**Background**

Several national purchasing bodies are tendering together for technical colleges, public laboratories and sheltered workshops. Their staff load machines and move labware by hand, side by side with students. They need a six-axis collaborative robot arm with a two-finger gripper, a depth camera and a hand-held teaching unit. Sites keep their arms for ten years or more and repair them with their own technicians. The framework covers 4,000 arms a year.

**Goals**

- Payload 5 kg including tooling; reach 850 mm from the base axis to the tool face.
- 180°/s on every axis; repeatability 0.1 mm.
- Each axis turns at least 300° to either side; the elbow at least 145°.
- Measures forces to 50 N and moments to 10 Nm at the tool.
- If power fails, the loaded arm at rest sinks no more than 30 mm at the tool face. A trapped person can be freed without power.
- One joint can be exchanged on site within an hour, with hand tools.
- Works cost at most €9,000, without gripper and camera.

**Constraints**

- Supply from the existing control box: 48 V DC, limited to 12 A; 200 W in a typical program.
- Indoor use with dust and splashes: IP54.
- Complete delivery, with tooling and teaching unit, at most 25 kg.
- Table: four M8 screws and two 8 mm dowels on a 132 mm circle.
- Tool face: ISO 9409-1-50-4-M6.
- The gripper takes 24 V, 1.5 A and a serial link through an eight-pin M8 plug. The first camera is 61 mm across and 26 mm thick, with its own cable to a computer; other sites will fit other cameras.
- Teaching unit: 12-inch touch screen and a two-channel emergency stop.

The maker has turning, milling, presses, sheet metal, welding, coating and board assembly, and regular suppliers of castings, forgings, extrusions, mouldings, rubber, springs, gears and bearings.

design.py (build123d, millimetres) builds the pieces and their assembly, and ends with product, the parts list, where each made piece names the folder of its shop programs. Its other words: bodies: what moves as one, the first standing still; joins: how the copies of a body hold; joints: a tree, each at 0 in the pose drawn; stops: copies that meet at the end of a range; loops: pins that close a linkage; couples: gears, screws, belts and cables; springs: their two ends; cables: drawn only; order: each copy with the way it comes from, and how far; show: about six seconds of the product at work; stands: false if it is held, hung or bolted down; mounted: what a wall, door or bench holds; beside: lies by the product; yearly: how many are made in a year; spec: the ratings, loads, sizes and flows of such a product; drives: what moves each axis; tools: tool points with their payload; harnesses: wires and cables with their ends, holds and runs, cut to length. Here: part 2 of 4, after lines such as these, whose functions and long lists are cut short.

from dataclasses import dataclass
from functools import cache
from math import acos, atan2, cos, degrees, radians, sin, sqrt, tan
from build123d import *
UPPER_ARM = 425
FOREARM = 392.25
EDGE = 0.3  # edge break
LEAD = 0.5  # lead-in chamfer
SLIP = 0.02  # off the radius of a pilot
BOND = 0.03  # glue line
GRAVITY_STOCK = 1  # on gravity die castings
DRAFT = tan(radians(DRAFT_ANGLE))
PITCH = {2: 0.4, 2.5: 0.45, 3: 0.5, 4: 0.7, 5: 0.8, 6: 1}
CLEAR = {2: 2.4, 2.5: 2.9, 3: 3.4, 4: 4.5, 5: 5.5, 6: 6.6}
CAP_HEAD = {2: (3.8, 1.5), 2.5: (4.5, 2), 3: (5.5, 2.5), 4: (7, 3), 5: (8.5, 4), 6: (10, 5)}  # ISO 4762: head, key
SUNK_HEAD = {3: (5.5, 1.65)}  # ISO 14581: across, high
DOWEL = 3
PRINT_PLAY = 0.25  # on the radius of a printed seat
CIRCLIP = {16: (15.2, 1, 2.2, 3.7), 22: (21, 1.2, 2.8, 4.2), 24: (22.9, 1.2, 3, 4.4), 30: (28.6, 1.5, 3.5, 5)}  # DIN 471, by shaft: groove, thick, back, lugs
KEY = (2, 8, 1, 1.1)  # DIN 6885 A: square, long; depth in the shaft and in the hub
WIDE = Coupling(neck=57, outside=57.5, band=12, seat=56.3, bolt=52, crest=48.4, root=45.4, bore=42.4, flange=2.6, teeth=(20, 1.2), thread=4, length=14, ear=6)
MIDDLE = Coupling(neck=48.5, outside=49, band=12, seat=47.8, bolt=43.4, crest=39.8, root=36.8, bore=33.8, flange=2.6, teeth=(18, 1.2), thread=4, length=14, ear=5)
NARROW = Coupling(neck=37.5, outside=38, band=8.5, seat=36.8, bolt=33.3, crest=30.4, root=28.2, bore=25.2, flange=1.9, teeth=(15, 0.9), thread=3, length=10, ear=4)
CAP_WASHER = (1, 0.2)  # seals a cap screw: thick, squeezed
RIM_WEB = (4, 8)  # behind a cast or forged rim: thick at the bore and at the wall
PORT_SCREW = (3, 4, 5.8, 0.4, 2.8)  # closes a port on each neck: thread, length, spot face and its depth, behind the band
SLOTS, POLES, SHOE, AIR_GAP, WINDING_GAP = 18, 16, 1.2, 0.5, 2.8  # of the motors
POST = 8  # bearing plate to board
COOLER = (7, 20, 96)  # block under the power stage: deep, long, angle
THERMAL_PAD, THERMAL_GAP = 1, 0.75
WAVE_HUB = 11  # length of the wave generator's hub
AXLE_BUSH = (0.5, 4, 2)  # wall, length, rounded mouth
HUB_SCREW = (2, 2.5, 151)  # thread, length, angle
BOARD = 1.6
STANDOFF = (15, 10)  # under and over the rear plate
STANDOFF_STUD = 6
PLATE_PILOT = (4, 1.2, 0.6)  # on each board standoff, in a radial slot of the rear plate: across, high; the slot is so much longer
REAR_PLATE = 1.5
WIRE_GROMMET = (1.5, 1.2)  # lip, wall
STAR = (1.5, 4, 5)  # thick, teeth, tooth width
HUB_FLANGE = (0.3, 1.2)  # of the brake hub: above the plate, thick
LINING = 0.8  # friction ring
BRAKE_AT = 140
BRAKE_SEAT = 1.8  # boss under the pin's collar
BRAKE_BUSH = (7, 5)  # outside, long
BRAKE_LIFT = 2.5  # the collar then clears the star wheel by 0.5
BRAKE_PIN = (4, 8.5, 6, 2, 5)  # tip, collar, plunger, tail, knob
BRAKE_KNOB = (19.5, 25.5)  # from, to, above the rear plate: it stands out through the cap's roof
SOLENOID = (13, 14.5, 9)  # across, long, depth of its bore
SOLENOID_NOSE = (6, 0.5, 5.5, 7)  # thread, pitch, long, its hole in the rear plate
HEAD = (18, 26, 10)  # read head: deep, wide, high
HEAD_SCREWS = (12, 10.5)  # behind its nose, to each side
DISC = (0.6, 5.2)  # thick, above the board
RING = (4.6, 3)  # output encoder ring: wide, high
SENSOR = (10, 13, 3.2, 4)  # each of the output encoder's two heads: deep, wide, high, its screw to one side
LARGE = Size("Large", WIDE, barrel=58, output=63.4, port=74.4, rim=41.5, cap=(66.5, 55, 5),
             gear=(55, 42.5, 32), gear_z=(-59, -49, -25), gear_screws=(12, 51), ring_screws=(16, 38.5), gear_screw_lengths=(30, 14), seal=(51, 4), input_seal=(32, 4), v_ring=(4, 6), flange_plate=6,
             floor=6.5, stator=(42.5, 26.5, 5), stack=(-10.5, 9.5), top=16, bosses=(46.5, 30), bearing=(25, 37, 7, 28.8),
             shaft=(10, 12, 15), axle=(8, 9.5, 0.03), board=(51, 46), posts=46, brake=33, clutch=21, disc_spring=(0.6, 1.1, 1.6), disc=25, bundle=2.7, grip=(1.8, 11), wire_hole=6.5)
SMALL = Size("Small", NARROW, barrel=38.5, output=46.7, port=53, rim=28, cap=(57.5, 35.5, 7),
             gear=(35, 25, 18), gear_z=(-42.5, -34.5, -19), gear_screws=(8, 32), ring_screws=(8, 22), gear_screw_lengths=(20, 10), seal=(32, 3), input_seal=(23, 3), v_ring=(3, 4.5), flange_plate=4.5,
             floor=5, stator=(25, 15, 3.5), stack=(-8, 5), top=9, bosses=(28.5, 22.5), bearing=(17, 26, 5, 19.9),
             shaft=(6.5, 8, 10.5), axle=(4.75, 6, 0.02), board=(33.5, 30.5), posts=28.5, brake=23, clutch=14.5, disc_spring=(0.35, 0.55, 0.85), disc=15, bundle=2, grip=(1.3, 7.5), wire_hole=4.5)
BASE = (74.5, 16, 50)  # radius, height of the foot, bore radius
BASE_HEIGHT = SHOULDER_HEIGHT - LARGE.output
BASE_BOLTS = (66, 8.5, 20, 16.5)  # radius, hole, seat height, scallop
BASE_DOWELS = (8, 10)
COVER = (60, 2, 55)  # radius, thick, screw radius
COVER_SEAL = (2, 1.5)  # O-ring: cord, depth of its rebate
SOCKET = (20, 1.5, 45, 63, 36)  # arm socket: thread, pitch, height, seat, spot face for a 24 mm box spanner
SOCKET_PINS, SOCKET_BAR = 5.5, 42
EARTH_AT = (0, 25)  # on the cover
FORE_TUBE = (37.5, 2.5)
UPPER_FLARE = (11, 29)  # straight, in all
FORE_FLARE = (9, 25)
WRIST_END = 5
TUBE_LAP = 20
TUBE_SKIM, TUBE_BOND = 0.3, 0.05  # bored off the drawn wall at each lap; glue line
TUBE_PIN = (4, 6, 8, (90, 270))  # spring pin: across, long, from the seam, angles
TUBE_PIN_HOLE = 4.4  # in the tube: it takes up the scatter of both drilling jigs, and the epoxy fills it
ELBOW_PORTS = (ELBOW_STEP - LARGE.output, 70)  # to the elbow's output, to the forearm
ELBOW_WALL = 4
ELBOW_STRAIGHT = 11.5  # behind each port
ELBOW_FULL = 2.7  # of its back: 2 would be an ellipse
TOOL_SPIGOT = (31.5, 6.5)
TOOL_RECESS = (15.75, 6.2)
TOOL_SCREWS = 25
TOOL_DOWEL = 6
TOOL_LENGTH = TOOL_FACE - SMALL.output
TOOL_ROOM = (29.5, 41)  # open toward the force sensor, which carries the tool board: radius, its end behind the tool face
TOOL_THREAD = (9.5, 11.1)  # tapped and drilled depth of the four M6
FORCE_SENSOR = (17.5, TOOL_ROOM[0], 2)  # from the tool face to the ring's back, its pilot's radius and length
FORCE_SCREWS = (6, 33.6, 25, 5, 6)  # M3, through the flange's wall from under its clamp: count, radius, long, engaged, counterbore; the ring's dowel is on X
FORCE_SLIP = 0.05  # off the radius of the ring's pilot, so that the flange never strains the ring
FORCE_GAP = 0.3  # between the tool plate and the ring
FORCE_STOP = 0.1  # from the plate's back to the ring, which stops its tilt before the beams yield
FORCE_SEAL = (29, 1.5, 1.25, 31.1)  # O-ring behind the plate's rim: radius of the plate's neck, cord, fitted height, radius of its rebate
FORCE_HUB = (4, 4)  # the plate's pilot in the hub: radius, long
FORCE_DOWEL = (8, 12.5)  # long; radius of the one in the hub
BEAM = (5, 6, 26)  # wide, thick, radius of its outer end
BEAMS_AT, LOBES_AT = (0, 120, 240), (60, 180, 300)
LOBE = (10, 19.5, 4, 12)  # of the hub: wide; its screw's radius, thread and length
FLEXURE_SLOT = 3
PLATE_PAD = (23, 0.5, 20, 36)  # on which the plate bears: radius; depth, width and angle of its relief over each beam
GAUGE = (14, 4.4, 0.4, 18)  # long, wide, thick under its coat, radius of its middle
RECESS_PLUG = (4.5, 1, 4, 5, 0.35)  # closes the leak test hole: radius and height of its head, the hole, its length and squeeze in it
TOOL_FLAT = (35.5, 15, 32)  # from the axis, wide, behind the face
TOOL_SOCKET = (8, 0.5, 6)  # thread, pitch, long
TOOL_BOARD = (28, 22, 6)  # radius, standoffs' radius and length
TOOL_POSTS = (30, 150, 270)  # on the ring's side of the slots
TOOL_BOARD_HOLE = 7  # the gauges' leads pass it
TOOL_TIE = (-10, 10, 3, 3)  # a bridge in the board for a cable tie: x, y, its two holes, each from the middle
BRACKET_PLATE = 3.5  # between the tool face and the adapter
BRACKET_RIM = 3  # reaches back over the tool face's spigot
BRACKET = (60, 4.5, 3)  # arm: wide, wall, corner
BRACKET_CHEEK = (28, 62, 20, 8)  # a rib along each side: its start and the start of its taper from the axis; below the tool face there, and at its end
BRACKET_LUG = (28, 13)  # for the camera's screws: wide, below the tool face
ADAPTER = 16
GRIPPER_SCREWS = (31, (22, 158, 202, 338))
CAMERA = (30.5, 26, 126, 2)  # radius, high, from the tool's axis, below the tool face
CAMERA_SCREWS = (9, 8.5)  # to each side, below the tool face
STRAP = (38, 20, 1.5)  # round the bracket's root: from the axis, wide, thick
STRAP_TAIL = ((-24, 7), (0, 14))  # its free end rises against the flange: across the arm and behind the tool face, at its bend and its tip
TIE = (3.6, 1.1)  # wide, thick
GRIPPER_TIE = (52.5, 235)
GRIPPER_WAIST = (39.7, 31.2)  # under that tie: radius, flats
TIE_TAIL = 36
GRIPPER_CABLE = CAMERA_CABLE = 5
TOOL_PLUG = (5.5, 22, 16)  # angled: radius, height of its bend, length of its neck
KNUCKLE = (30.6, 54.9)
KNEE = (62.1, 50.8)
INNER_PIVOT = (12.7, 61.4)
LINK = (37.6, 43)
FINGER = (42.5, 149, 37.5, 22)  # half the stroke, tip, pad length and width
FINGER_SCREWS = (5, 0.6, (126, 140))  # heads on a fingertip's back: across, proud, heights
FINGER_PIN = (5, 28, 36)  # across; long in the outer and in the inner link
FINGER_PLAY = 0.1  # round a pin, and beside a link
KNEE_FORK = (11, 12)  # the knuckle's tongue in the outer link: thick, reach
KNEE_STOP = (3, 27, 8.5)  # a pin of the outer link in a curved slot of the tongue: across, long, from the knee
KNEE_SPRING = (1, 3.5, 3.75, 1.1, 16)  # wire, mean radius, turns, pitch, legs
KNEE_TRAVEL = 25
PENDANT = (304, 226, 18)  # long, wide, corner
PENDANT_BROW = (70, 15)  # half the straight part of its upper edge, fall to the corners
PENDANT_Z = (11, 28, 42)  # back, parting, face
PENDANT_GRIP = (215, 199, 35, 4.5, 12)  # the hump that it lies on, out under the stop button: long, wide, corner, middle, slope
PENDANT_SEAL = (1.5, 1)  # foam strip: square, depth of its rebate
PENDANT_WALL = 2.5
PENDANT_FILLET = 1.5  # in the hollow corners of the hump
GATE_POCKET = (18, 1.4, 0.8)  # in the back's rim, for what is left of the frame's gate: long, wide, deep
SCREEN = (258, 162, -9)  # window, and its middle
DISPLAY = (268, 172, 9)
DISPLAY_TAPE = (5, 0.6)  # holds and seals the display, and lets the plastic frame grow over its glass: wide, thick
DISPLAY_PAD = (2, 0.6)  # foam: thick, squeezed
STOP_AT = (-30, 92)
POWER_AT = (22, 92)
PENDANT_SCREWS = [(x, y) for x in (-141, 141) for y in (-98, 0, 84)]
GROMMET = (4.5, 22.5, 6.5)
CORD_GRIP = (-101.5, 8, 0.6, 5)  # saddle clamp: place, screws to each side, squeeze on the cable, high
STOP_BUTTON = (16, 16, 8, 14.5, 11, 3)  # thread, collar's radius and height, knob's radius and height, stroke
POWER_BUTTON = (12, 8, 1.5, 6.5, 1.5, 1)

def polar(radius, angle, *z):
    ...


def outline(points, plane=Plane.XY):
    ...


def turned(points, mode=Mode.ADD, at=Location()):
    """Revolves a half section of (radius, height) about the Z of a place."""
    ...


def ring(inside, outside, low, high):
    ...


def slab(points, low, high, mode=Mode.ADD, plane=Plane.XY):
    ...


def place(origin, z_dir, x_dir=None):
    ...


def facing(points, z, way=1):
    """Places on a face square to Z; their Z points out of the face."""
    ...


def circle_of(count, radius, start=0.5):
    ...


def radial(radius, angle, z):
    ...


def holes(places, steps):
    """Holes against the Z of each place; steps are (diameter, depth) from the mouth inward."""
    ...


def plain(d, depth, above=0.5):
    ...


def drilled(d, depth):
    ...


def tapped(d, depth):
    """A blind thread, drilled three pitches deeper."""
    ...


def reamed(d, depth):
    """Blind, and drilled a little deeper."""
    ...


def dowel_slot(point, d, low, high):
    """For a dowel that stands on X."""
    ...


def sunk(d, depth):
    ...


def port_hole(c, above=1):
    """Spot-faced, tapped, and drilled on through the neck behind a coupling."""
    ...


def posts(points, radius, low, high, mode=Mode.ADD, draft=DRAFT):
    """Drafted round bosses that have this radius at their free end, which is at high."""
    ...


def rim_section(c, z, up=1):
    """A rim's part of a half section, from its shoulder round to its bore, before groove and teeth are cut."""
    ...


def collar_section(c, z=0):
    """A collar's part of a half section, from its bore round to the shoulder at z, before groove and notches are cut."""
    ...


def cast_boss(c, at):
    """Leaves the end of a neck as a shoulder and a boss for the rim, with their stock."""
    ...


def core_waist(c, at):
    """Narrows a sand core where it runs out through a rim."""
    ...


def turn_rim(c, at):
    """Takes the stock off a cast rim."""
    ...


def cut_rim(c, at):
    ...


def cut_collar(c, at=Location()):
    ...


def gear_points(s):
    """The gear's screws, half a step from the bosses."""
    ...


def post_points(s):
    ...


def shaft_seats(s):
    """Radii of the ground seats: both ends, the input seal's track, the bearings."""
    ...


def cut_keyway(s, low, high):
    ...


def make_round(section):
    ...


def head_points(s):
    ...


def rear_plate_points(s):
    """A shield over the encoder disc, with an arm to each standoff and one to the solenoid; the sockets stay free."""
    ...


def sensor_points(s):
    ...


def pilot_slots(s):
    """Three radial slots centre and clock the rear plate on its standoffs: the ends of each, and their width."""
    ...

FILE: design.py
def make_rear_plate(s):
    with BuildPart() as plate:
        slab(rear_plate_points(s), 0, REAR_PLATE)
        Hole(s.wire_hole)
        slots, wide = pilot_slots(s)
        with BuildSketch():
            for middle, (_, tip) in zip(post_points(s), slots):
                SlotCenterPoint(middle, tip, wide)
        extrude(amount=REAR_PLATE, mode=Mode.SUBTRACT)
        holes(facing([polar(s.brake, BRAKE_AT)], REAR_PLATE), plain(SOLENOID_NOSE[3], REAR_PLATE))
        holes(facing(sensor_points(s), REAR_PLATE), plain(CLEAR[2], REAR_PLATE))
    return plate.part


def board_holes(s):
    """x, y, diameter."""
    return [(0, 0, 2 * s.sleeve + 1.5), (*polar(s.brake, BRAKE_AT), BRAKE_PIN[1] + 1), *((*p, 3.2) for p in post_points(s)), *((*p, 2.7) for p in head_points(s))]


def make_drive_board(s):
    with BuildPart() as board:
        with BuildSketch():
            Circle(s.board[0])
            split(bisect_by=Plane.YZ.offset(s.board[1]), keep=Keep.BOTTOM)
            for x, y, d in board_holes(s):
                with Locations((x, y)):
                    Circle(d / 2, mode=Mode.SUBTRACT)
        extrude(amount=BOARD)
    return board.part


# ================================================================ inside a joint: bought pieces
def make_stator(s):
    radius, bore, _ = s.stator
    low, high = s.stack
    with BuildPart() as stack:
        with BuildSketch(Plane.XY.offset(low)):
            Circle(radius)
            Circle(s.yoke, mode=Mode.SUBTRACT)
            Circle(bore + SHOE)
            with PolarLocations((bore + radius) / 2, SLOTS):
                Rectangle(radius - bore - 1, s.tooth)
            Circle(bore, mode=Mode.SUBTRACT)
            with PolarLocations(bore, SLOTS, 180 / SLOTS):
                Rectangle(3 * SHOE, s.tooth / 3, mode=Mode.SUBTRACT)
        extrude(amount=high - low)
    return stack.part


def make_winding(s):
    """A coil on each tooth, and the ring that joins them."""
    radius, bore, turns = s.stator
    low, high = s.stack
    with BuildPart() as winding:
        with BuildSketch(*(radial(bore + SHOE, k * 360 / SLOTS, (low + high) / 2) for k in range(SLOTS))):
            RectangleRounded(high - low + 2 * turns - 1, 2 * s.tooth, 0.9 * s.tooth)
            Rectangle(high - low, s.tooth, mode=Mode.SUBTRACT)
        extrude(amount=s.yoke - bore - SHOE - 0.5)
        turned(ring(s.yoke - 2, radius - WINDING_GAP, high + 1, high + turns))
    return winding.part


def make_rotor(s):
    low, high = s.stack
    radius = s.stator[1] - AIR_GAP
    with BuildPart() as rotor:
        turned([(s.shaft[2], low, -LEAD), (radius, low), (radius, high), (s.shaft[2], high)])
        with Locations((0, 0, (low + high) / 2)), PolarLocations(radius, POLES):  # gaps between the magnets
            Box(s.tooth, s.tooth / 4, high - low, mode=Mode.SUBTRACT)
    return rotor.part


def ball_track(radius, width):
    return [(radius, 0), (radius, width / 2 - 1), (radius - 0.5, width / 2), (radius, width / 2 + 1), (radius, width)]


def make_inner_ring(s):
    bore, _, width, over = s.bearing
    return make_round([(bore / 2, 0, -EDGE), *ball_track(over / 2, width), (bore / 2, width, -EDGE)])


def make_outer_ring(s):
    _, outside, width, over = s.bearing
    return make_round([(outside / 2, 0, -EDGE), (outside / 2, width, -EDGE), *ball_track(over / 2 + 0.05, width)[::-1]])


def make_wave_spring(s):
    return make_round(ring(s.bearing[1] / 2 - 2, s.bearing[1] / 2 - 0.15, 0, 1))


def make_wave_generator(s):
    """Its keyed hub stands toward the motor, and leaves room under it for the circlip and the V-ring."""
    low, high, bore, top = s.gear_z[0] + 1, s.gear_z[1], s.shaft[1], s.wave_z + WAVE_HUB
    recess, track = bore + 1.5 * s.v_ring[0], shaft_seats(s)[1]
    with BuildPart() as cam:
        turned([(bore, s.wave_z), (recess, s.wave_z), (recess, low), (s.gear[2] - 0.7, low, -EDGE), (s.gear[2] - 0.7, high, -EDGE), (bore + 4, high), (bore + 4, top), (track, top), (bore, top - (track - bore) * sqrt(3))])
        cut_keyway(s, s.wave_z, top)
    return cam.part


def make_flexspline(s):
    low, back, teeth = s.gear_z[0] + 1, s.gear_z[2], s.gear[2]
    with BuildPart() as hat:
        turned([(teeth - 0.6, low), (teeth, low), (teeth, back - 1.2), (s.gear[1] + 3, back - 1.2), (s.gear[1] + 3, back - 3), (s.gear[0] - 0.2, back - 3),
                (s.gear[0] - 0.2, back, -EDGE), (s.gear[1] + 3, back), (s.gear[1] + 3, back - 0.6), (teeth - 0.6, back - 0.6)])
        holes(facing(gear_points(s), back), plain(CLEAR[s.coupling.thread], 4))
    return hat.part


def make_rigid_ring(s):
    face, back, _ = s.gear_z
    with BuildPart() as gear:
        turned([(s.gear[2] + 0.1, face), (s.gear[1], face, -LEAD), (s.gear[1], back), (s.gear[2] + 0.1, back)])
        holes(facing(circle_of(*s.ring_screws, 0), back), plain(s.coupling.thread, back - face + 1))
    return gear.part


def race(s, gap):
    """The parting of the crossed roller bearing's rings, with the rollers' vee, upward."""
    radius, middle = s.gear[1] + 1 + gap, (s.gear_z[1] + s.gear_z[2] - 3) / 2
    return [(radius, s.gear_z[1]), (radius, middle - 2.5), (radius + 2.5, middle), (radius, middle + 2.5), (radius, s.gear_z[2] - 3)]


def make_output_inner_ring(s):
    return make_round([(s.gear[2] + 1, s.gear_z[1]), *race(s, 0), (s.gear[2] + 1, s.gear_z[2] - 3)])


def make_output_outer_ring(s):
    _, face, back = s.gear_z
    with BuildPart() as outer:
        turned([(s.gear[0] - SLIP, face, -EDGE), (s.gear[0] - SLIP, back - 3, -EDGE), *race(s, 0.06)[::-1]])
        holes(facing(gear_points(s), back), plain(CLEAR[s.coupling.thread], back - face + 1))
    return outer.part


def make_seal(journal, width, bore):
    outside = bore + 0.12
    return make_round([(journal + 1, 0), (outside, 0), (outside, width, -EDGE), (outside - 1, width), (outside - 1, 1), (journal + 1.6, 1), (journal + 0.8, width), (journal - 0.25, width), (journal - 0.25, width - 1)])


def make_input_seal(s):
    return make_seal(s.bearing[0] / 2, s.input_seal[1], s.input_seat)


def make_v_ring(s):
    """It turns with the shaft's end; its lip runs on the output flange, and keeps the grease from the gap round the axle."""
    (wall, high), bore = s.v_ring, s.shaft[1] - 0.2
    return make_round([(bore, 0.3 * high), (bore + wall, -0.2), (bore + wall, 0.6), (bore + 0.3 * wall, 0.4 * high), (bore + wall, 0.4 * high), (bore + wall, high, -EDGE), (bore, high)])


def make_axle_bush(s):
    (wall, length, mouth), bore = AXLE_BUSH, s.axle[0]
    return make_round([(bore - wall, -mouth, mouth), (bore + mouth, -mouth), (bore + mouth, 0), (bore + SLIP, 0), (bore + SLIP, length, -EDGE), (bore - wall, length)])


def make_key():
    with BuildPart() as key:
        with BuildSketch():
            SlotOverall(KEY[1], KEY[0])
        extrude(amount=KEY[0])
    return key.part


def make_circlip(shaft):
    groove, thick, back, lugs = CIRCLIP[shaft]
    with BuildPart() as clip:
        with BuildSketch():
            with Locations((-back / 4, 0)):
                Circle(groove / 2 + 0.75 * back)
            with PolarLocations(groove / 2 + lugs / 2 - 0.2, 2, -14, 56):
                Circle(lugs / 2)
                Circle(0.85, mode=Mode.SUBTRACT)
            Circle(groove / 2, mode=Mode.SUBTRACT)
            Rectangle(shaft, 0.8, align=(Align.MIN, Align.CENTER), mode=Mode.SUBTRACT)
        extrude(amount=thick)
    return clip.part


def make_clutch_spring(s):
    """As fitted: its rim presses the upper friction ring, and its bore bears under the circlip."""
    (thick, high, _), bore, outside = s.disc_spring, s.sleeve + 0.2, s.clutch - 0.5
    return make_round([(bore, high - thick), (outside - 0.5, 0), (outside, 0), (outside, thick), (bore + 0.5, high), (bore, high)])


def make_brake_bush():
    (outside, length), bore = BRAKE_BUSH, BRAKE_PIN[0] / 2
    return make_round([(bore, -length), (outside / 2 + SLIP / 2, -length, -EDGE), (outside / 2 + SLIP / 2, 0), (bore, 0, -EDGE)])


def make_encoder_disc(s):
    return make_round([(s.disc_seat + BOND, 0, -0.25), (s.disc, 0), (s.disc, DISC[0]), (s.disc_seat + BOND, DISC[0])])


def ring_screw(radius):
    return radial(radius, HUB_SCREW[2], RING[1] / 2)


def make_encoder_ring(s):
    with BuildPart() as magnet:
        turned(ring(s.axle_seat + SLIP / 2, s.axle_seat + RING[0], 0, RING[1]))
        holes([ring_screw(s.axle_seat + RING[0])], plain(HUB_SCREW[0], RING[0] + 0.5))
    return magnet.part


def make_wire_grommet(s):
    (lip, wall), (bore, stem) = WIRE_GROMMET, s.grip
    hole, t = s.wire_hole, REAR_PLATE
    return make_round([(bore, -wall), (hole + lip / 2, -wall, -0.7), (hole + lip / 2, 0), (hole, 0), (hole, t), (hole + lip, t), (hole + lip, t + wall, 0.6),
                       (bore + wall, t + wall), (bore + wall, t + stem), (bore, t + stem)])


def make_read_head():
    deep, wide, high = HEAD
    with BuildPart() as head:
        slab([(0, -6), (8, -wide / 2, 2), (deep - 2.5, -wide / 2, 2), (deep, -7), (deep, 7), (deep - 2.5, wide / 2, 2), (8, wide / 2, 2), (0, 6)], 0, high)
        slab([(0, -wide), (5, -wide), (5, wide), (0, wide)], DISC[1] - 0.6, DISC[1] + DISC[0] + 0.6, Mode.SUBTRACT)
        holes(facing([(HEAD_SCREWS[0], side * HEAD_SCREWS[1]) for side in (-1, 1)], high), plain(2.7, high))
    return head.part


def make_output_sensor(s):
    """Two opposite heads on one carrier: in their mean, a side shift of the ring or the plate cancels."""
    with BuildPart() as sensor:
        with Locations((s.sensor_x, 0), (-s.sensor_x, 0)):
            Box(*SENSOR[:3], align=(Align.CENTER, Align.CENTER, Align.MAX))
        turned(ring(s.axle[1] + 1.5, s.axle[1] + 5, -BOARD, 0))
        holes(facing(sensor_points(s), 0), plain(2, SENSOR[2]))
    return sensor.part


PIN_ROOM = POST + BOARD + STANDOFF[0] - BRAKE_SEAT
PIN_LENGTH = PIN_ROOM - SOLENOID[1] + SOLENOID[2] - BRAKE_LIFT
PIN_COLLAR = sum(HUB_FLANGE) + LINING + STAR[0] + EDGE - BRAKE_SEAT
SPRING_LENGTH = PIN_ROOM - SOLENOID[1] - PIN_COLLAR


def make_solenoid():
    (d, length, deep), (nose, _, high, _) = SOLENOID, SOLENOID_NOSE
    with BuildPart() as solenoid:
        turned([(0, -length), (d / 2, -length, -EDGE), (d / 2, 0, -EDGE), (nose / 2, 0), (nose / 2, high, -EDGE), (0, high)])
        holes(facing([(0, 0)], -length, -1), [*plain(BRAKE_PIN[2] + 0.2, deep), *plain(BRAKE_PIN[3] + 0.4, length + high, -deep)])
    return solenoid.part


def make_brake_pin():
    """With the release cover off, a pull on its knob frees the joint."""
    tip, collar, plunger, tail, knob = (d / 2 for d in BRAKE_PIN)
    tip, low, (neck, top) = tip - 2 * SLIP, -BRAKE_BUSH[1] - LEAD, [PIN_ROOM + z for z in BRAKE_KNOB]
    return make_round([(0, low), (tip, low, -EDGE), (tip, 0, EDGE), (collar, 0), (collar, PIN_COLLAR), (plunger, PIN_COLLAR), (plunger, PIN_LENGTH), (tail, PIN_LENGTH),
                       (tail, neck), (knob, neck), (knob, top, -LEAD), (0, top)])


def make_brake_spring():
    """Wire 0.35, three working coils, 10 long when free: 0.6 N as fitted, 1 N lifted."""
    return make_round(ring(3.25, 3.6, 0, SPRING_LENGTH))


# ================================================================ fasteners
@cache
def make_cap_screw(d, length):
    head, key = CAP_HEAD[d]
    with BuildPart() as screw:
        turned([(0, -length), (d / 2, -length, -0.12 * d), (d / 2, 0), (head / 2, 0), (head / 2, d, -0.09 * d), (0, d)])
        slab(circle_of(6, key / sqrt(3)), 0.45 * d, d, Mode.SUBTRACT)
    return screw.part


@cache
def make_sunk_screw(d, length):
    head, high = SUNK_HEAD[d]
    with BuildPart() as screw:
        turned([(0, -length), (d / 2, -length, -0.12 * d), (d / 2, -high), (head / 2, (head - d) / 2 - high), (head / 2, 0), (0, 0)])
        slab([polar(d * (0.47, 0.34)[k % 2], 30 * k) for k in range(12)], -0.35 * d, 0, Mode.SUBTRACT)
    return screw.part


def make_port_screw():
    d, length, *_ = PORT_SCREW
    with BuildPart() as screw:
        turned([(0, -length), (d / 2, -length, -0.12 * d), (d / 2, 0), (2.75, 0), (2.75, 2.4, EDGE), (0, 2.4)])
        slab([polar(d * (0.47, 0.34)[k % 2], 30 * k) for k in range(12)], 1.2, 2.4, Mode.SUBTRACT)
    return screw.part


def make_set_screw(d, length):
    with BuildPart() as screw:
        turned([(0, -length), (d / 2, -length, -0.12 * d), (d / 2, 0), (0, 0)])
        slab(circle_of(6, d / 2 / sqrt(3)), -0.5 * d, 0, Mode.SUBTRACT)
    return screw.part


def make_sealing_washer():
    return make_round(ring(1.4, 3, 0, CAP_WASHER[0]))


def make_dowel(d, length):
    return make_round([(0, 0), (d / 2, 0, -0.1 * d), (d / 2, length, -0.1 * d), (0, length)])


def make_spring_pin(d, length):
    with BuildPart() as pin:
        turned([(0.3 * d, 0), (d / 2, 0, -0.1 * d), (d / 2, length, -0.1 * d), (0.3 * d, length)])
        slab([(0, -0.15), (d, -0.15), (d, 0.15), (0, 0.15)], 0, length, Mode.SUBTRACT)
    return pin.part


def make_standoff(length, pilot=0):
    with BuildPart() as standoff:
        slab(circle_of(6, 5 / sqrt(3)), 0, length)
        if pilot:
            turned([(0, length), (PLATE_PILOT[0] / 2, length), (PLATE_PILOT[0] / 2, length + pilot, -0.2), (0, length + pilot)])
        turned([(0, -STANDOFF_STUD), (1.5, -STANDOFF_STUD, -EDGE), (1.5, 0), (0, 0)])
        holes(facing([(0, 0)], length), plain(3, min(length - 2, 7.5), pilot + 0.5))
    return standoff.part


# ================================================================ base
def base_section():
    radius, foot, bore = BASE
    c, top = WIDE, BASE_HEIGHT
    return [(COVER[0] + 0.3, 0), (radius, 0, -LEAD), (radius, foot, 40), (c.neck, top - c.band), *rim_section(c, top),
            (c.bore, top - c.band - RIM_WEB[0]), (bore, top - c.band - RIM_WEB[1]), (bore, COVER[1] + 0.5 + COVER_SEAL[1]),
            (bore + COVER_SEAL[0], COVER[1] + 0.5 + COVER_SEAL[1]), (bore + COVER_SEAL[0], COVER[1] + 0.5, -EDGE), (COVER[0] + 0.3, COVER[1] + 0.5)]


def socket_place():
    return place((0, SOCKET[3], SOCKET[2]), (0, 1, 0), (1, 0, 0))


def cover_points():
    return circle_of(4, COVER[2], 0.25)


def make_base():
    radius, hole, seat, scallop = BASE_BOLTS
    with BuildPart() as base:
        turned(base_section())
        with BuildSketch(Plane.XY.offset(seat)):
            with PolarLocations(radius + 10, 4, 45):
                SlotCenterToCenter(20, scallop)
        extrude(amount=BASE_HEIGHT, mode=Mode.SUBTRACT)
        holes(facing(circle_of(4, radius), seat), plain(hole, seat))
        holes(facing(circle_of(2, radius, 0), 0, -1), reamed(*BASE_DOWELS))
        holes(facing(cover_points(), COVER[1] + 0.5, -1), tapped(3, 8))
        holes([socket_place()], [(SOCKET[4], -12), (SOCKET[4], 0), (SOCKET[0], 0), (SOCKET[0], 16)])
        cut_rim(WIDE, Pos(Z=BASE_HEIGHT))
    return base.part


def make_base_cover():
    with BuildPart() as cover:
        turned(ring(0, COVER[0], 0, COVER[1]))
        holes(facing([*cover_points(), EARTH_AT], 0, -1), sunk(3, COVER[1]))
    return cover.part


def make_cover_seal():
    with BuildPart() as o_ring:
        Torus(BASE[2] + COVER_SEAL[0] / 2, COVER_SEAL[0] / 2)
    return o_ring.part


def make_nut(d, across, high):
    with BuildPart() as nut:
        slab(circle_of(6, across / sqrt(3), 0), 0, high)
        Hole(d / 2)
    return nut.part


def make_arm_socket():
    with BuildPart() as socket:
        turned([(0, -14), (SOCKET[0] / 2, -14, -LEAD), (SOCKET[0] / 2, 0), (11.5, 0), (11.5, 20, -LEAD), (9.5, 20), (9.5, 8), (0, 8)])
        slab(circle_of(6, 13.6), 0, 4)
        posts(circle_of(6, SOCKET_PINS), 1, 8, 17, draft=0)
        slab([(-2, 7.4), (2, 7.4), (2, 8.9), (-2, 8.9)], -SOCKET_BAR, -14)  # the wires are tied to this bar
    return socket.part


# ================================================================ tubes and elbow
def tube_seat(tube):
    return tube[0] - tube[1] + TUBE_SKIM


def tube_pins(radius, z):
    """Two spring pins in each end back up the bond."""
    return [radial(radius, angle, z) for angle in TUBE_PIN[3]]


def tube_end_section(c, tube, flare):
    radius, wall = tube
    straight, length = flare
    lap, bore = tube_seat(tube) - TUBE_BOND, radius - wall - 3
    return [*collar_section(c), (c.neck, 0, -EDGE), (c.neck, WRIST_END), (c.neck - 0.5, straight, 5), (radius, length - 4, 8), (radius, length), (lap, length), (lap, length + TUBE_LAP, -LEAD),
            (bore, length + TUBE_LAP, -LEAD), (bore, length - 6), (c.bore, straight + 1)]


def wrist_end_section():
    radius, wall = FORE_TUBE
    lap, bore = tube_seat(FORE_TUBE) - TUBE_BOND, radius - wall - 3
    return [*collar_section(NARROW), (radius, 0, -EDGE), (radius, WRIST_END), (lap, WRIST_END), (lap, WRIST_END + TUBE_LAP, -LEAD), (bore, WRIST_END + TUBE_LAP, -LEAD),
            (bore, WRIST_END + 2), (NARROW.bore, 3)]


def lap_pins(section):
    top = max(p[1] for p in section)
    return tube_pins(max(p[0] for p in section if p[1] == top), top - TUBE_LAP + TUBE_PIN[2])


def make_tube_end(c, section):
    with BuildPart() as end:
        turned(section)
        cut_collar(c)
        holes(lap_pins(section), plain(TUBE_PIN[0], 5))
    return end.part


UPPER_TUBE_LENGTH = UPPER_ARM - 2 * (LARGE.port + UPPER_FLARE[1])
FORE_TUBE_LENGTH = FOREARM - ELBOW_PORTS[1] - FORE_FLARE[1] - SMALL.port - WRIST_END


def tube_section(tube, length):
    (radius, wall), seat, deep = tube, tube_seat(tube), TUBE_LAP + 1
    return [(seat, 0, -LEAD), (radius, 0, -EDGE), (radius, length, -EDGE), (seat, length, -LEAD), (seat, length - deep), (radius - wall, length - deep - 1), (radius - wall, deep + 1), (seat, deep)]


def tube_holes(tube, length):
    return tube_pins(tube[0], TUBE_PIN[2]) + tube_pins(tube[0], length - TUBE_PIN[2])


def make_tube(tube, length):
    with BuildPart() as piece:
        turned(tube_section(tube, length))
        holes(tube_holes(tube, length), plain(TUBE_PIN_HOLE, tube[1] + 1))
    return piece.part


ELBOW_PORT = radial(MIDDLE.neck - PORT_SCREW[3], 0, ELBOW_PORTS[1] - MIDDLE.band - PORT_SCREW[4] - 1)


def elbow_rims():
    return (WIDE, place((-ELBOW_PORTS[0], 0, 0), (-1, 0, 0), (0, 0, -1))), (MIDDLE, Pos(Z=ELBOW_PORTS[1]))


@cache
def elbow_body(wall, past):
    """The bend from the elbow's output to the forearm, through sections that fan out from its crotch; each end runs on past its port's face."""
    start, finish, count = ELBOW_STRAIGHT - ELBOW_PORTS[0], ELBOW_PORTS[1] - ELBOW_STRAIGHT, 32

    def section(t, inset, shift=Vector()):
        a = radians(90 * t)
        crotch = Vector(start - (start + MIDDLE.neck) * sin(a), 0, WIDE.neck + (finish - WIDE.neck) * t - 1.5 * sin(2 * a))
        full = (sin(a) ** ELBOW_FULL + abs(cos(a)) ** ELBOW_FULL) ** (-1 / ELBOW_FULL)
        back = Vector(start + (MIDDLE.neck - start) * sin(a) * full, 0, finish - (finish + WIDE.neck) * cos(a) * full)
        deep, wide = (back - crotch) / 2, WIDE.neck + (MIDDLE.neck - WIDE.neck) * t * t * (3 - 2 * t) - inset
        points = [(crotch + back) / 2 + shift + (deep - deep.normalized() * inset) * x + Vector(0, wide * y, 0) for x, y in circle_of(count, 1, 0)]
        return Wire([Edge.make_spline(points, periodic=True, parameters=list(range(count + 1)))])

    bend = [section(k / 8, wall) for k in range(9)]
    first = section(0, wall, Vector(-ELBOW_PORTS[0] - past - start, 0, 0))
    last = section(1, wall, Vector(0, 0, ELBOW_PORTS[1] + past - finish))
    skins = [Shell.make_loft([first, bend[0]], True), Shell.make_loft(bend), Shell.make_loft([bend[-1], last], True)]
    return Solid(Shell([Face(first), *(face for skin in skins for face in skin.faces()), Face(last)]))


def elbow_skin():
    """As cast, with a boss for each rim."""
    bend = elbow_body(0, GRAVITY_STOCK)
    with BuildPart() as skin:
        add(bend)
        for c, at in elbow_rims():
            cast_boss(c, at)
    return skin.part


def elbow_core(wall=ELBOW_WALL):
    """The room inside, which narrows behind each rim and runs out through it."""
    bend = elbow_body(wall, 10)
    with BuildPart() as core:
        add(bend)
        for c, at in elbow_rims():
            core_waist(c, at)
    return core.part


def make_elbow_piece():
    skin, core = elbow_skin(), elbow_core()
    with BuildPart() as elbow:
        add(skin)
        add(core, mode=Mode.SUBTRACT)
        for c, at in elbow_rims():
            turn_rim(c, at)
            cut_rim(c, at)
        holes([ELBOW_PORT], port_hole(MIDDLE))
    return elbow.part


# ================================================================ tool flange
def tool_flange_section():
    c, back = NARROW, -TOOL_LENGTH
    face, (room, deep) = -FORCE_SENSOR[0], TOOL_ROOM
    return [*rim_section(c, back, -1)[::-1], (c.neck, back + c.band), (c.neck, face, -EDGE), (room, face, -LEAD), (room, -deep, 1), (c.bore, -deep, -LEAD)]


TOOL_RIM = place((0, 0, -TOOL_LENGTH), (0, 0, -1), (1, 0, 0))
TOOL_SOCKET_PLACE = radial(TOOL_FLAT[0], 0, -TOOL_FLAT[2])
TOOL_PORT = Pos(Y=9) * TOOL_SOCKET_PLACE
TOOL_POST_POINTS = [polar(TOOL_BOARD[1], a) for a in TOOL_POSTS]
FLEXURE_POSTS = [(x, -y) for x, y in TOOL_POST_POINTS]  # the board faces away from the tool
FORCE_POINTS, FORCE_PEG = circle_of(*FORCE_SCREWS[:2]), (FORCE_SCREWS[1], 0)
FORCE_SEAT = FORCE_SCREWS[3] - FORCE_SCREWS[2] - FORCE_SENSOR[0]
FORCE_BACK = -FORCE_SENSOR[0] - FORCE_SENSOR[2]
FORCE_WEB = FORCE_BACK + BEAM[1]
PLATE_BACK = FORCE_WEB + FORCE_STOP
LOBE_POINTS, HUB_PEG = [polar(LOBE[1], a) for a in LOBES_AT], (-FORCE_DOWEL[1], 0)
PEG_HOLE = FORCE_DOWEL[0] / 2
GAUGE_PLACES = [Rot(Z=a) * place((GAUGE[3], 0, FORCE_BACK), (0, 0, -1), (1, 0, 0)) for a in BEAMS_AT]
# x, y, diameter
TOOL_BOARD_HOLES = [(0, 0, TOOL_BOARD_HOLE), *((*p, 3.2) for p in TOOL_POST_POINTS), *((TOOL_TIE[0] + side * TOOL_TIE[3], *TOOL_TIE[1:3]) for side in (-1, 1))]


def make_tool_flange():
    flat, wide, behind = TOOL_FLAT
    with BuildPart() as flange:
        turned(tool_flange_section())
        holes(facing(FORCE_POINTS, FORCE_SEAT, -1), [*plain(FORCE_SCREWS[4], 0, NARROW.band), *plain(CLEAR[3], FORCE_SCREWS[2], 0)])
        dowel_slot(FORCE_PEG, DOWEL, -FORCE_SENSOR[0] - PEG_HOLE - 0.5, -FORCE_SENSOR[0])
        slab([(flat, -20), (flat + 5, -20), (flat + 5, 20), (flat, 20)], -behind - wide / 2, -behind + wide / 2, Mode.SUBTRACT)
        holes([TOOL_SOCKET_PLACE], plain(TOOL_SOCKET[0], 7))
        holes([TOOL_PORT], plain(PORT_SCREW[0], 9))
        cut_rim(NARROW, TOOL_RIM)
    return flange.part


def tool_plate_section():
    (recess, deep), (hub, long), rim, neck, hole = TOOL_RECESS, FORCE_HUB, TOOL_SPIGOT[0], FORCE_SEAL[0], RECESS_PLUG[2] / 2
    under = FORCE_GAP - TOOL_SPIGOT[1]
    return [(hole, FORCE_WEB - long), (hub - SLIP, FORCE_WEB - long, -LEAD), (hub - SLIP, FORCE_WEB), (PLATE_PAD[0], FORCE_WEB), (PLATE_PAD[0], PLATE_BACK), (neck, PLATE_BACK, -LEAD),
            (neck, under), (rim, under), (rim, 0, -LEAD), (recess, 0, -LEAD), (recess, -deep), (hole, -deep)]


def make_tool_plate():
    """The tool face. Its screw holes are blind, so that nothing gets into the flange."""
    (_, high, wide, angle), (threaded, deep), (_, radius, d, length) = PLATE_PAD, TOOL_THREAD, LOBE
    with BuildPart() as plate:
        turned(tool_plate_section())
        with BuildSketch(Plane.XY.offset(FORCE_WEB)):
            for beam in BEAMS_AT:
                with BuildLine(mode=Mode.PRIVATE) as middle:
                    CenterArc((0, 0), radius, beam - angle / 2, angle)
                SlotArc(middle.wire(), wide)
        extrude(amount=high, mode=Mode.SUBTRACT)
        holes(facing(circle_of(4, TOOL_SCREWS), 0), [*plain(6, threaded), (6 - PITCH[6], threaded), *drilled(6 - PITCH[6], deep)[1:]])
        holes(facing([(TOOL_SCREWS, 0)], 0), reamed(TOOL_DOWEL, TOOL_RECESS[1]))
        holes(facing(LOBE_POINTS, FORCE_WEB, -1), tapped(d, length - BEAM[1] + 1.5))
        holes(facing([HUB_PEG], FORCE_WEB, -1), reamed(DOWEL, PEG_HOLE))
    return plate.part

def flexure_section():
    (length, pilot, _), (neck, _, fitted, rebate), radius, face = FORCE_SENSOR, FORCE_SEAL, NARROW.neck, -TOOL_SPIGOT[1]
    bore, floor = neck + FORCE_GAP, face + FORCE_GAP - fitted
    return [(FORCE_HUB[0], FORCE_BACK), (pilot - FORCE_SLIP, FORCE_BACK, -LEAD), (pilot - FORCE_SLIP, -length), (radius, -length, -EDGE), (radius, face, -1.2), (rebate, face), (rebate, floor),
            (bore, floor), (bore, FORCE_WEB), (FORCE_HUB[0], FORCE_WEB)]


def flexure_way():
    """The middle of one slot: in along a beam, round the lobe on X, and out along the next beam."""
    beside, half, radius, between = (BEAM[0] + FLEXURE_SLOT) / 2, (LOBE[0] + FLEXURE_SLOT) / 2, LOBE[1], LOBES_AT[0]
    tip = Vector(BEAM[2], -beside).rotate(Axis.Z, between)
    crotch = (beside + half * cos(radians(between))) / sin(radians(between))
    with BuildLine() as middle:
        Polyline((tip.X, -tip.Y), (crotch, -half), (radius, -half))
        ThreePointArc((radius, -half), (radius + half, 0), (radius, half))
        Polyline((radius, half), (crotch, half), tip)
    return middle.wire()


def flexure_slot():
    return Face(flexure_way().offset_2d(FLEXURE_SLOT / 2))


def make_flexure():
    """Ring, beams and hub in one piece. At the gauges, 50 N along the axis strains the beams by 40 millionths and 10 Nm of tilt by 960. At 25 to 29 Nm, by the tilt's direction, the tool plate's back meets the ring, which spares the beams."""
    slot = flexure_slot()
    with BuildPart() as flexure:
        turned(flexure_section())
        with BuildSketch(Plane.XY.offset(FORCE_BACK)):
            for angle in LOBES_AT:
                add(slot, rotation=angle)
        extrude(amount=BEAM[1], mode=Mode.SUBTRACT)
        holes(facing(LOBE_POINTS, FORCE_BACK, -1), plain(CLEAR[LOBE[2]], BEAM[1]))
        dowel_slot(HUB_PEG, DOWEL, FORCE_BACK, FORCE_WEB)
        holes(facing(FLEXURE_POSTS, FORCE_BACK, -1), plain(3, BEAM[1]))
        holes(facing(FORCE_POINTS, -FORCE_SENSOR[0], -1), tapped(3, FORCE_SCREWS[3] + 1))
        holes(facing([FORCE_PEG], -FORCE_SENSOR[0], -1), reamed(DOWEL, PEG_HOLE))
    return flexure.part


def make_strain_gauge():
    """The sum of its two half bridges reads the beam's bending along the tool's axis, their difference that across it."""
    with BuildPart() as gauge:
        Box(*GAUGE[:3], align=(Align.CENTER, Align.CENTER, Align.MIN))
    return gauge.part


def make_plate_seal():
    neck, cord, *_ = FORCE_SEAL
    with BuildPart() as o_ring:
        Torus(neck + cord / 2, cord / 2)
    return o_ring.part


def make_recess_plug():
    head, high, hole, long, squeeze = RECESS_PLUG
    return make_round([(0, -long), (hole / 2 + squeeze, -long, -LEAD), (hole / 2 + squeeze, 0), (head, 0), (head, high, LEAD), (0, high)])


def make_tool_board():
    with BuildPart() as board:
        turned(ring(0, TOOL_BOARD[0], 0, BOARD))
        for x, y, d in TOOL_BOARD_HOLES:
            holes(facing([(x, y)], BOARD), plain(d, BOARD))
    return board.part


def make_tool_socket():
    with BuildPart() as socket:
        turned([(0, -TOOL_SOCKET[2]), (4, -TOOL_SOCKET[2], -EDGE), (4, 0), (5, 0), (5, 1.5), (4, 1.5), (4, 9, -EDGE), (3.1, 9), (3.1, 3), (0, 3)])
        posts([(0, 0), *circle_of(7, 2)], 0.3, 3, 8, draft=0)
    return socket.part


# ================================================================ tooling
def adapter_section():
    pilot = TOOL_RECESS[0] - SLIP
    return [(10, -BRACKET_PLATE - 4, -LEAD), (pilot, -BRACKET_PLATE - 4, -LEAD), (pilot, 0), (NARROW.neck, 0, -LEAD), (NARROW.neck, ADAPTER, -LEAD), (10, ADAPTER, -LEAD)]


GRIPPER_POINTS = [polar(GRIPPER_SCREWS[0], a) for a in GRIPPER_SCREWS[1]]
ADAPTER_SINK = (11, 7.5)


def make_adapter():
    with BuildPart() as adapter:
        turned(adapter_section())
        holes(facing(circle_of(4, TOOL_SCREWS), ADAPTER), plain(*ADAPTER_SINK) + [(CLEAR[6], ADAPTER_SINK[1]), (CLEAR[6], ADAPTER)])
        dowel_slot((TOOL_SCREWS, 0), TOOL_DOWEL, 0, ADAPTER)
        holes(facing(GRIPPER_POINTS, ADAPTER), plain(5, ADAPTER))
    return adapter.part


CAMERA_BACK = CAMERA[2] - CAMERA[0] + 2.5  # its flat, from the tool's axis


def camera_screws():
    return [place((BRACKET[1] - CAMERA_BACK, side * CAMERA_SCREWS[0], CAMERA_SCREWS[1]), (1, 0, 0)) for side in (-1, 1)]


def make_camera_bracket():
    """Printed to suit the user's camera: a ring under the gripper's adapter, and a channel that is open toward the work."""
    (wide, wall, corner), (start, taper, high, low), (lug, drop), end = BRACKET, BRACKET_CHEEK, BRACKET_LUG, -CAMERA_BACK
    half, room = wide / 2, wide / 2 - wall
    with BuildPart() as bracket:
        slab([(-start, -half, 1), (-start, half, 1), (end, half, corner), (end, -half, corner)], -BRACKET_RIM, high)
        slab([(0, -BRACKET_RIM), (0, high), (-taper, high, 10), (end, low), (end, -BRACKET_RIM)], -half, half, Mode.INTERSECT, Plane.XZ)
        turned(ring(0, NARROW.neck, -BRACKET_RIM, BRACKET_PLATE))
        fillet(bracket.faces().sort_by(Axis.Z)[0].edges(), 0.8)
        slab([(-room, low), (room, low), (lug / 2, drop, corner), (-lug / 2, drop, corner)], end, end + wall, plane=Plane.YZ)
        slab([(0, -room), (0, room), (end + wall, room, corner), (end + wall, -room, corner)], BRACKET_PLATE, high, Mode.SUBTRACT)
        turned(ring(0, TOOL_SPIGOT[0] + PRINT_PLAY, -BRACKET_RIM, 0), Mode.SUBTRACT)
        holes(facing([(0, 0)], BRACKET_PLATE), plain(2 * (TOOL_RECESS[0] + PRINT_PLAY), BRACKET_PLATE))
        holes(facing([*circle_of(4, TOOL_SCREWS), (TOOL_SCREWS, 0)], BRACKET_PLATE), plain(CLEAR[6], BRACKET_PLATE))  # as ISO 9409-1-50-4-M6
        holes(camera_screws(), plain(CLEAR[3], wall))
    return bracket.part


def make_camera():
    radius, high, _, below = CAMERA
    flat = CAMERA[2] - CAMERA_BACK
    with BuildPart() as camera:
        turned([(0, 0), (radius, 0, 4), (radius, high, 1.5), (radius - 2, high), (radius - 2, high - 1), (0, high - 1)])
        split(bisect_by=Plane.YZ.offset(flat), keep=Keep.BOTTOM)
        holes([place((flat, side * CAMERA_SCREWS[0], CAMERA_SCREWS[1] - below), (1, 0, 0)) for side in (-1, 1)], plain(3, 5))
        with Locations((0, 0, high / 2 + 1)):  # vents
            with PolarLocations(radius, 19, 135, 95):
                Box(4, 1.4, 11, mode=Mode.SUBTRACT)
    return camera.part


def make_camera_glass():
    return make_round(ring(0, CAMERA[0] - 2, CAMERA[1] - 1, CAMERA[1]))


def bar(points, width, low, high, mode=Mode.ADD):
    """A link through points across and along the gripper, with round ends."""
    with BuildSketch(Plane.YZ.offset(low)) as sketch:
        for a, b in zip(points, points[1:]):
            SlotCenterPoint((Vector(a) + Vector(b)) / 2, b, width)
    extrude(sketch.sketch, high - low, mode=mode)


def pins(points, d, low, high, mode=Mode.ADD):
    for y, z in points:
        turned(ring(0, d / 2, low, high), mode, place((0, y, z), (1, 0, 0)))


OUTER_TIP = (KNUCKLE[0] + LINK[0], KNUCKLE[1] + LINK[1])
INNER_TIP = (INNER_PIVOT[0] + LINK[0], INNER_PIVOT[1] + LINK[1])
# Each finger is a five-bar: body, knuckle, outer link, finger, inner link. A spring holds the knee square, on its stop, and the pads close in parallel;
# when the work stops the inner link, the knuckle runs on, the knee opens and the finger wraps round the work.
KNEE_PLANE = Plane((0, *KNEE), (0, KNEE[0] - KNUCKLE[0], KNEE[1] - KNUCKLE[1]), (1, 0, 0))  # X runs on from the knuckle, Y along the outer link
KNEE_STOP_AT = tuple(KNEE_PLANE.from_local_coords((0, KNEE_STOP[2])))[1:]


def make_gripper_body():
    both = lambda point: [point, (-point[0], point[1])]
    with BuildPart() as body:
        turned([(0, -3), (9.95, -3, -LEAD), (9.95, 0), (NARROW.neck, 0, -LEAD), (NARROW.neck, 24), (42, 46), (42, 74), (0, 74)])
        slab([(-38, -3), (38, -3), (38, 24, 6), (19, 44, 10), (19, 74, 2), (-19, 74, 2), (-19, 44, 10), (-38, 24, 6)], -45, 45, Mode.INTERSECT, Plane.XZ)
        slab([(-39, -3), (39, -3), (39, 61, 6), (18, 73.5, 6), (-18, 73.5, 6), (-39, 61, 6)], -45, 45, Mode.INTERSECT, Plane.YZ)
        for side in (-1, 1):
            slab([(side * 5.8, 35), (side * 45, 35), (side * 45, 80), (side * 5.8, 80)], -7.6, 7.6, Mode.SUBTRACT, Plane.YZ)
        turned([(0, 36), (2.55, 36), (2.55, 44.9), (6.5, 44.9), (6.5, 63.1), (2.55, 63.1), (2.55, 69), (0, 69)], Mode.SUBTRACT)
        pins(both(KNUCKLE), 5, -19.5, 19.5)
        pins(both(INNER_PIVOT), 5, 3.4, 19.5)
        pins(both(INNER_PIVOT), 5, -19.5, -3.4)
        holes(facing(GRIPPER_POINTS, 15), [(9.5, -30), (9.5, 0), (CLEAR[5], 0), (CLEAR[5], 15)])
    return body.part


def make_gripper_worm():
    return make_round([(0, 36.1), (2.5, 36.1), (2.5, 45), (5.5, 45), (5.5, 63), (2.5, 63), (2.5, 68.9), (0, 68.9)])


def spring_legs():
    """Where the legs of the knee's spring leave its coil, for the knuckle and for the outer link; their Z runs along the leg."""
    _, radius, turns, pitch, _ = KNEE_SPRING
    half = turns * pitch / 2
    return [KNEE_PLANE.location * at for at in (place((0, radius, -half), (-1, 0, 0)), place((-radius, 0, half), (0, 1, 0)))]


def make_knee_spring():
    """Wound up by 30 degrees as it sits: 60 N mm on the stop, 110 with the knee open."""
    wire, radius, turns, pitch, leg = KNEE_SPRING
    first, last = ((at * Pos(Z=leg)).position for at in spring_legs())
    with BuildPart() as spring:
        with BuildLine() as way_round:
            coil = add(KNEE_PLANE.location * Rot(Z=90) * Edge.make_helix(pitch, turns * pitch, radius, (0, 0, -turns * pitch / 2), lefthand=True)).edge()
            Line(first, coil @ 0)
            Line(coil @ 1, last)
        with BuildSketch(spring_legs()[0] * Pos(Z=leg)):
            Circle(wire / 2)
        sweep(path=way_round.wire())
    return spring.part


def make_knuckle():
    (thick, reach), (stop, _, radius), (wire, coil, turns, pitch, leg) = KNEE_FORK, KNEE_STOP, KNEE_SPRING
    long, room, half = (Vector(KNEE) - Vector(KNUCKLE)).length, coil + wire / 2 + 0.3, (turns * pitch + wire) / 2 + 0.2
    with BuildPart() as knuckle:
        with BuildSketch(KNEE_PLANE):
            Circle(reach)
            add(outline([(-6.5, 0), (6.5, 0), (6.5, reach + 1), (-6.5, reach + 1)]), mode=Mode.INTERSECT)  # tongue
            SlotCenterPoint((-long / 2, 0), (0, 0), 13)
            with BuildLine(mode=Mode.PRIVATE) as swing:
                CenterArc((0, 0), radius, 90 - KNEE_TRAVEL, KNEE_TRAVEL)
            SlotArc(swing.wire(), stop + FINGER_PLAY / 2, mode=Mode.SUBTRACT)
        extrude(amount=thick / 2, both=True)
        pins([KNUCKLE], 12, -7.5, 7.5)
        slab([KNUCKLE, *((KNUCKLE[0] + y, KNUCKLE[1] + z) for y, z in (polar(24.5, a) for a in range(138, 184, 9)))], -3, 3, plane=Plane.YZ)  # worm wheel sector
        slab([(-room, -room, 3), (room, -room, 3), (room, reach + 1), (-room, reach + 1)], -half, half, Mode.SUBTRACT, KNEE_PLANE)  # room for the spring
        turned(ring(0, wire / 2, 0, leg + 0.5), Mode.SUBTRACT, spring_legs()[0])
        pins([KNUCKLE, KNEE], FINGER_PIN[0] + FINGER_PLAY, -8, 8, Mode.SUBTRACT)
    return knuckle.part


def make_outer_link():
    """Forked at both ends."""
    fork, (wire, *_, leg) = KNEE_FORK[0] / 2 + FINGER_PLAY, KNEE_SPRING
    with BuildPart() as link:
        bar([KNEE, OUTER_TIP], 12, -13.5, 13.5)
        pins([KNEE], 2 * KNEE_FORK[1] + 0.6, -fork, fork, Mode.SUBTRACT)
        pins([OUTER_TIP], 34, -6.1, 6.1, Mode.SUBTRACT)
        pins([KNEE, OUTER_TIP], FINGER_PIN[0], -14, 14, Mode.SUBTRACT)
        pins([KNEE_STOP_AT], KNEE_STOP[0], -14, 14, Mode.SUBTRACT)
        turned(ring(0, wire / 2, 0, leg + 0.5), Mode.SUBTRACT, spring_legs()[1])
    return link.part


def pin_places(points, length):
    """Of a pin in each finger, at these points."""
    return [at * place((-length / 2, *point), (1, 0, 0)) for at in FINGERS for point in points]


def make_inner_link():
    wide_from = (INNER_PIVOT[0] + 0.42 * LINK[0], INNER_PIVOT[1] + 0.42 * LINK[1])
    with BuildPart() as link:
        bar([INNER_PIVOT, INNER_TIP], 10, -7.5, 7.5)
        bar([wide_from, INNER_TIP], 10, -17.5, 17.5)
        pins([INNER_PIVOT], 36, -3.2, 3.2, Mode.SUBTRACT)
        pins([INNER_TIP], 26, -6.1, 6.1, Mode.SUBTRACT)
        pins([INNER_PIVOT], FINGER_PIN[0] + FINGER_PLAY, -18, 18, Mode.SUBTRACT)
        pins([INNER_TIP], FINGER_PIN[0], -18, 18, Mode.SUBTRACT)
    return link.part


def make_finger():
    face, tip, length, wide = FINGER
    with BuildPart() as finger:
        bar([OUTER_TIP, INNER_TIP], 11, -6, 6)
        slab([(face + 3, INNER_TIP[1]), OUTER_TIP, (face + 10, tip - length + 12), (face + 3, tip - length + 12)], -6, 6, plane=Plane.YZ)
        slab([(face + 2, tip - length), (face + 11, tip - length), (face + 8, tip, 3), (face + 2, tip)], -wide / 2, wide / 2, plane=Plane.YZ)
        pins([OUTER_TIP, INNER_TIP], FINGER_PIN[0] + FINGER_PLAY, -6, 6, Mode.SUBTRACT)
        head, proud, heights = FINGER_SCREWS
        for z in heights:
            at = place((0, face + 11 - 3 * (z - tip + length) / length, z), (0, length, 3), (1, 0, 0))
            turned([(0, -1), (head / 2, -1), (head / 2, proud, -EDGE), (0, proud)], at=at)
            slab(circle_of(6, 0.29 * head), -1, proud, Mode.SUBTRACT, Plane(at))
    return finger.part


def make_finger_pad():
    face, tip, length, wide = FINGER
    with BuildPart() as pad:
        slab([(face, tip - length), (face + 2, tip - length), (face + 2, tip), (face, tip, 1)], -wide / 2, wide / 2, plane=Plane.YZ)
    return pad.part


def make_thermal_pad():
    with BuildPart() as pad:
        Box(COOLER[0] - 2, COOLER[1] - 3, THERMAL_PAD, align=(Align.CENTER, Align.CENTER, Align.MIN))
    return pad.part


def make_strap():
    (start, width, thick), ((bend, low), (tip, top)) = STRAP, STRAP_TAIL
    half, back, front = BRACKET[0] / 2, -BRACKET_RIM, BRACKET_CHEEK[2]
    loop = lambda gap: [(y, z, gap + 0.1) for y, z in ring(-half - gap, half + gap, back - gap, front + gap)]
    tail = [(-half - thick, 0), (-half - thick, back - thick, 3), (bend, -low - thick, 12), (tip, -top - thick), (tip, -top), (bend, -low, 10), (-half, back - thick / 2), (-half, 0)]
    with BuildPart() as strap:
        for points, mode in ((loop(thick), Mode.ADD), (tail, Mode.ADD), (loop(0), Mode.SUBTRACT)):
            slab(points, -start - width, -start, mode, Plane.YZ)
    return strap.part


def tie_loop(radius, cable, angles, gap):
    with BuildSketch() as loop:
        with BuildLine():
            CenterArc((0, 0), radius + gap, angles[0], 360)
            for angle in angles:
                CenterArc(polar(radius + cable / 2, angle), cable / 2 + gap, angle - 90, 180)
        make_hull()
    return loop.sketch


def make_tie(radius, cable, angles=(0,), lock=-50):
    """Round a tube and the cables that lie on it at these angles."""
    wide, thick = TIE
    with BuildPart() as tie:
        for gap, mode in ((thick, Mode.ADD), (0, Mode.SUBTRACT)):
            extrude(tie_loop(radius, cable, angles, gap), wide / 2, both=True, mode=mode)
        with Locations(Rot(Z=lock) * Pos(radius + thick / 2 + 2)):
            Box(4, 6, wide + 2)
    return tie.part


def make_gripper_tie():
    """It lies across the body's two flats; its lock stands on one, with the tail left on."""
    (wide, thick), (radius, flat) = TIE, GRIPPER_WAIST
    with BuildPart() as tie:
        for gap, mode in ((thick, Mode.ADD), (0, Mode.SUBTRACT)):
            with BuildSketch():
                add(tie_loop(radius, CAMERA_CABLE, GRIPPER_TIE[1:], gap))
                Rectangle(2 * (flat + gap), 3 * radius, mode=Mode.INTERSECT)
            extrude(amount=wide / 2, both=True, mode=mode)
        with Locations((-flat - thick / 2 - 2, 0, 0)):
            Box(4, 6, wide + 2)
            Box(thick, wide, TIE_TAIL, rotation=(20, 0, 0), align=(Align.CENTER, Align.CENTER, Align.MIN))
    return tie.part


def make_tool_plug():
    radius, bend, reach = TOOL_PLUG
    with BuildPart() as plug:
        turned([(4, 2.5), (radius, 2.5, -LEAD), (radius, 12, -LEAD), (radius - 1, 12), (radius - 1, bend + 4.5, 3), (0, bend + 4.5), (0, 9), (4, 9)])
        turned([(0, 0), (3.8, 0), (3.2, reach), (0, reach)], at=place((0, 0, bend), (0, -1, 0)))
    return plug.part


# ================================================================ pendant
def pendant_points(inset):
    long, wide, corner = PENDANT
    x, y, (brow, fall) = long / 2 - inset, wide / 2 - inset, PENDANT_BROW
    return [(-x, -y, corner - inset), (x, -y, corner - inset), (x, y - fall, corner - inset), (brow, y, 100), (-brow, y, 100), (-x, y - fall, corner - inset)]


@cache
def pendant_body(face, wall):
    """One half's outside, from the parting to its face, or with a wall the room in it."""
    back, parting, _ = PENDANT_Z
    inward = wall if face == back else -wall
    with BuildPart() as body:
        loft([outline(pendant_points(wall + inset), Plane.XY.offset(z)) for inset, z in ((0, parting), (0.8, face + inward))], ruled=True)
        fillet(body.faces().sort_by(Axis.Z)[0 if face == back else -1].edges(), 6 - wall)
        if face == back:
            long, wide, corner, middle, slope = PENDANT_GRIP
            with BuildSketch(Plane((0, middle, back + wall), (1, 0, 0), (0, 0, -1))):
                RectangleRounded(long - 1.6 * wall, wide - 1.6 * wall, corner - 0.8 * wall)
            extrude(amount=back, taper=slope)
            root = body.faces().filter_by(Plane.XY).sort_by(Axis.Z)[1].inner_wires()[0]
            fillet(root.edges(), PENDANT_FILLET + wall)
            fillet(body.faces().sort_by(Axis.Z)[0].edges(), PENDANT_FILLET + PENDANT_WALL - wall)
    return body.part


def seal_rebate():
    (wide, deep), parting = PENDANT_SEAL, PENDANT_Z[1]
    with BuildPart() as rebate:
        loft([outline(pendant_points(PENDANT_WALL - wide + inset), Plane.XY.offset(z)) for inset, z in ((0, parting), (0.05, parting + deep))], ruled=True)
    return rebate.part


def make_pendant_seal():
    (wide, deep), parting = PENDANT_SEAL, PENDANT_Z[1]
    with BuildPart() as seal:
        for inset, mode in ((PENDANT_WALL - wide + 0.05, Mode.ADD), (PENDANT_WALL + 0.05, Mode.SUBTRACT)):
            slab(pendant_points(inset), parting + deep - wide, parting + deep, mode)
    return seal.part


def make_pendant_frame():
    _, parting, face = PENDANT_Z
    outside, room = pendant_body(face, 0), [pendant_body(face, PENDANT_WALL), seal_rebate()]
    with BuildPart() as frame:
        add(outside)
        add(room, mode=Mode.SUBTRACT)
        posts(PENDANT_SCREWS, 2.8, face - 1, parting)
        holes(facing(PENDANT_SCREWS, parting, -1), [(2.5, -0.5), (2.3, face - parting - PENDANT_WALL)])
        with BuildSketch(Plane((0, SCREEN[2], face - PENDANT_WALL))):
            RectangleRounded(*SCREEN[:2], 2)
        extrude(amount=PENDANT_WALL, taper=-10, mode=Mode.SUBTRACT)
        for point, button in ((STOP_AT, STOP_BUTTON), (POWER_AT, POWER_BUTTON)):
            holes(facing([point], face), plain(button[0] + 0.3, PENDANT_WALL))
    return frame.part


DISPLAY_SEAT = PENDANT_Z[2] - PENDANT_WALL - DISPLAY_TAPE[1]
PAD_SEAT = DISPLAY_SEAT - DISPLAY[2] - DISPLAY_PAD[0] + DISPLAY_PAD[1]
WELL = 4.8  # radius round a screw's head


def grommet_points(radius, top):
    wide = radius + DRAFT * (radius + top)
    return [(-radius, -radius, radius), (radius, -radius, radius), (wide, top), (-wide, top)]


def grommet_notch():
    with BuildPart() as notch:
        slab(grommet_points(GROMMET[0], 10), -5, 5, plane=Plane((0, -PENDANT[1] / 2, GROMMET[1]), (1, 0, 0), (0, -1, 0)))
    return notch.part


CORD_POINTS = [(side * CORD_GRIP[1], CORD_GRIP[0]) for side in (-1, 1)]
CORD_RADIUS = (GROMMET[2] - CORD_GRIP[2]) / 2


def make_cord_grip():
    _, half, _, high = CORD_GRIP
    with BuildPart() as saddle:
        with BuildSketch():
            SlotCenterToCenter(2 * half, 7)
        extrude(amount=high)
        turned(ring(0, CORD_RADIUS, -5, 5), Mode.SUBTRACT, Rot(X=90))
        holes(facing([(-half, 0), (half, 0)], high), plain(CLEAR[3], high))
    return saddle.part


def cord_cradle():
    """A rib between the clamp's two bosses, hollowed for the cable."""
    y, half, *_ = CORD_GRIP
    floor, top = PENDANT_Z[0] + 1, GROMMET[1]
    with BuildPart() as cradle:
        slab([(y - 1.2, floor), (y + 1.2, floor), (y + 1, top), (y - 1, top)], -half, half, plane=Plane.YZ)
        posts(CORD_POINTS, 3, floor, top)
        slab(grommet_points(CORD_RADIUS, 1), -2, 2, Mode.SUBTRACT, Plane((0, y, top), (1, 0, 0), (0, -1, 0)))
    return cradle.part


def gate_pocket():
    long, wide, deep = GATE_POCKET
    with BuildPart() as pocket:
        with BuildSketch(Plane((0, PENDANT[1] / 2, PENDANT_Z[1] - deep))):
            RectangleRounded(long, 2 * wide, 0.5)
        extrude(amount=deep, taper=-3)
    return pocket.part
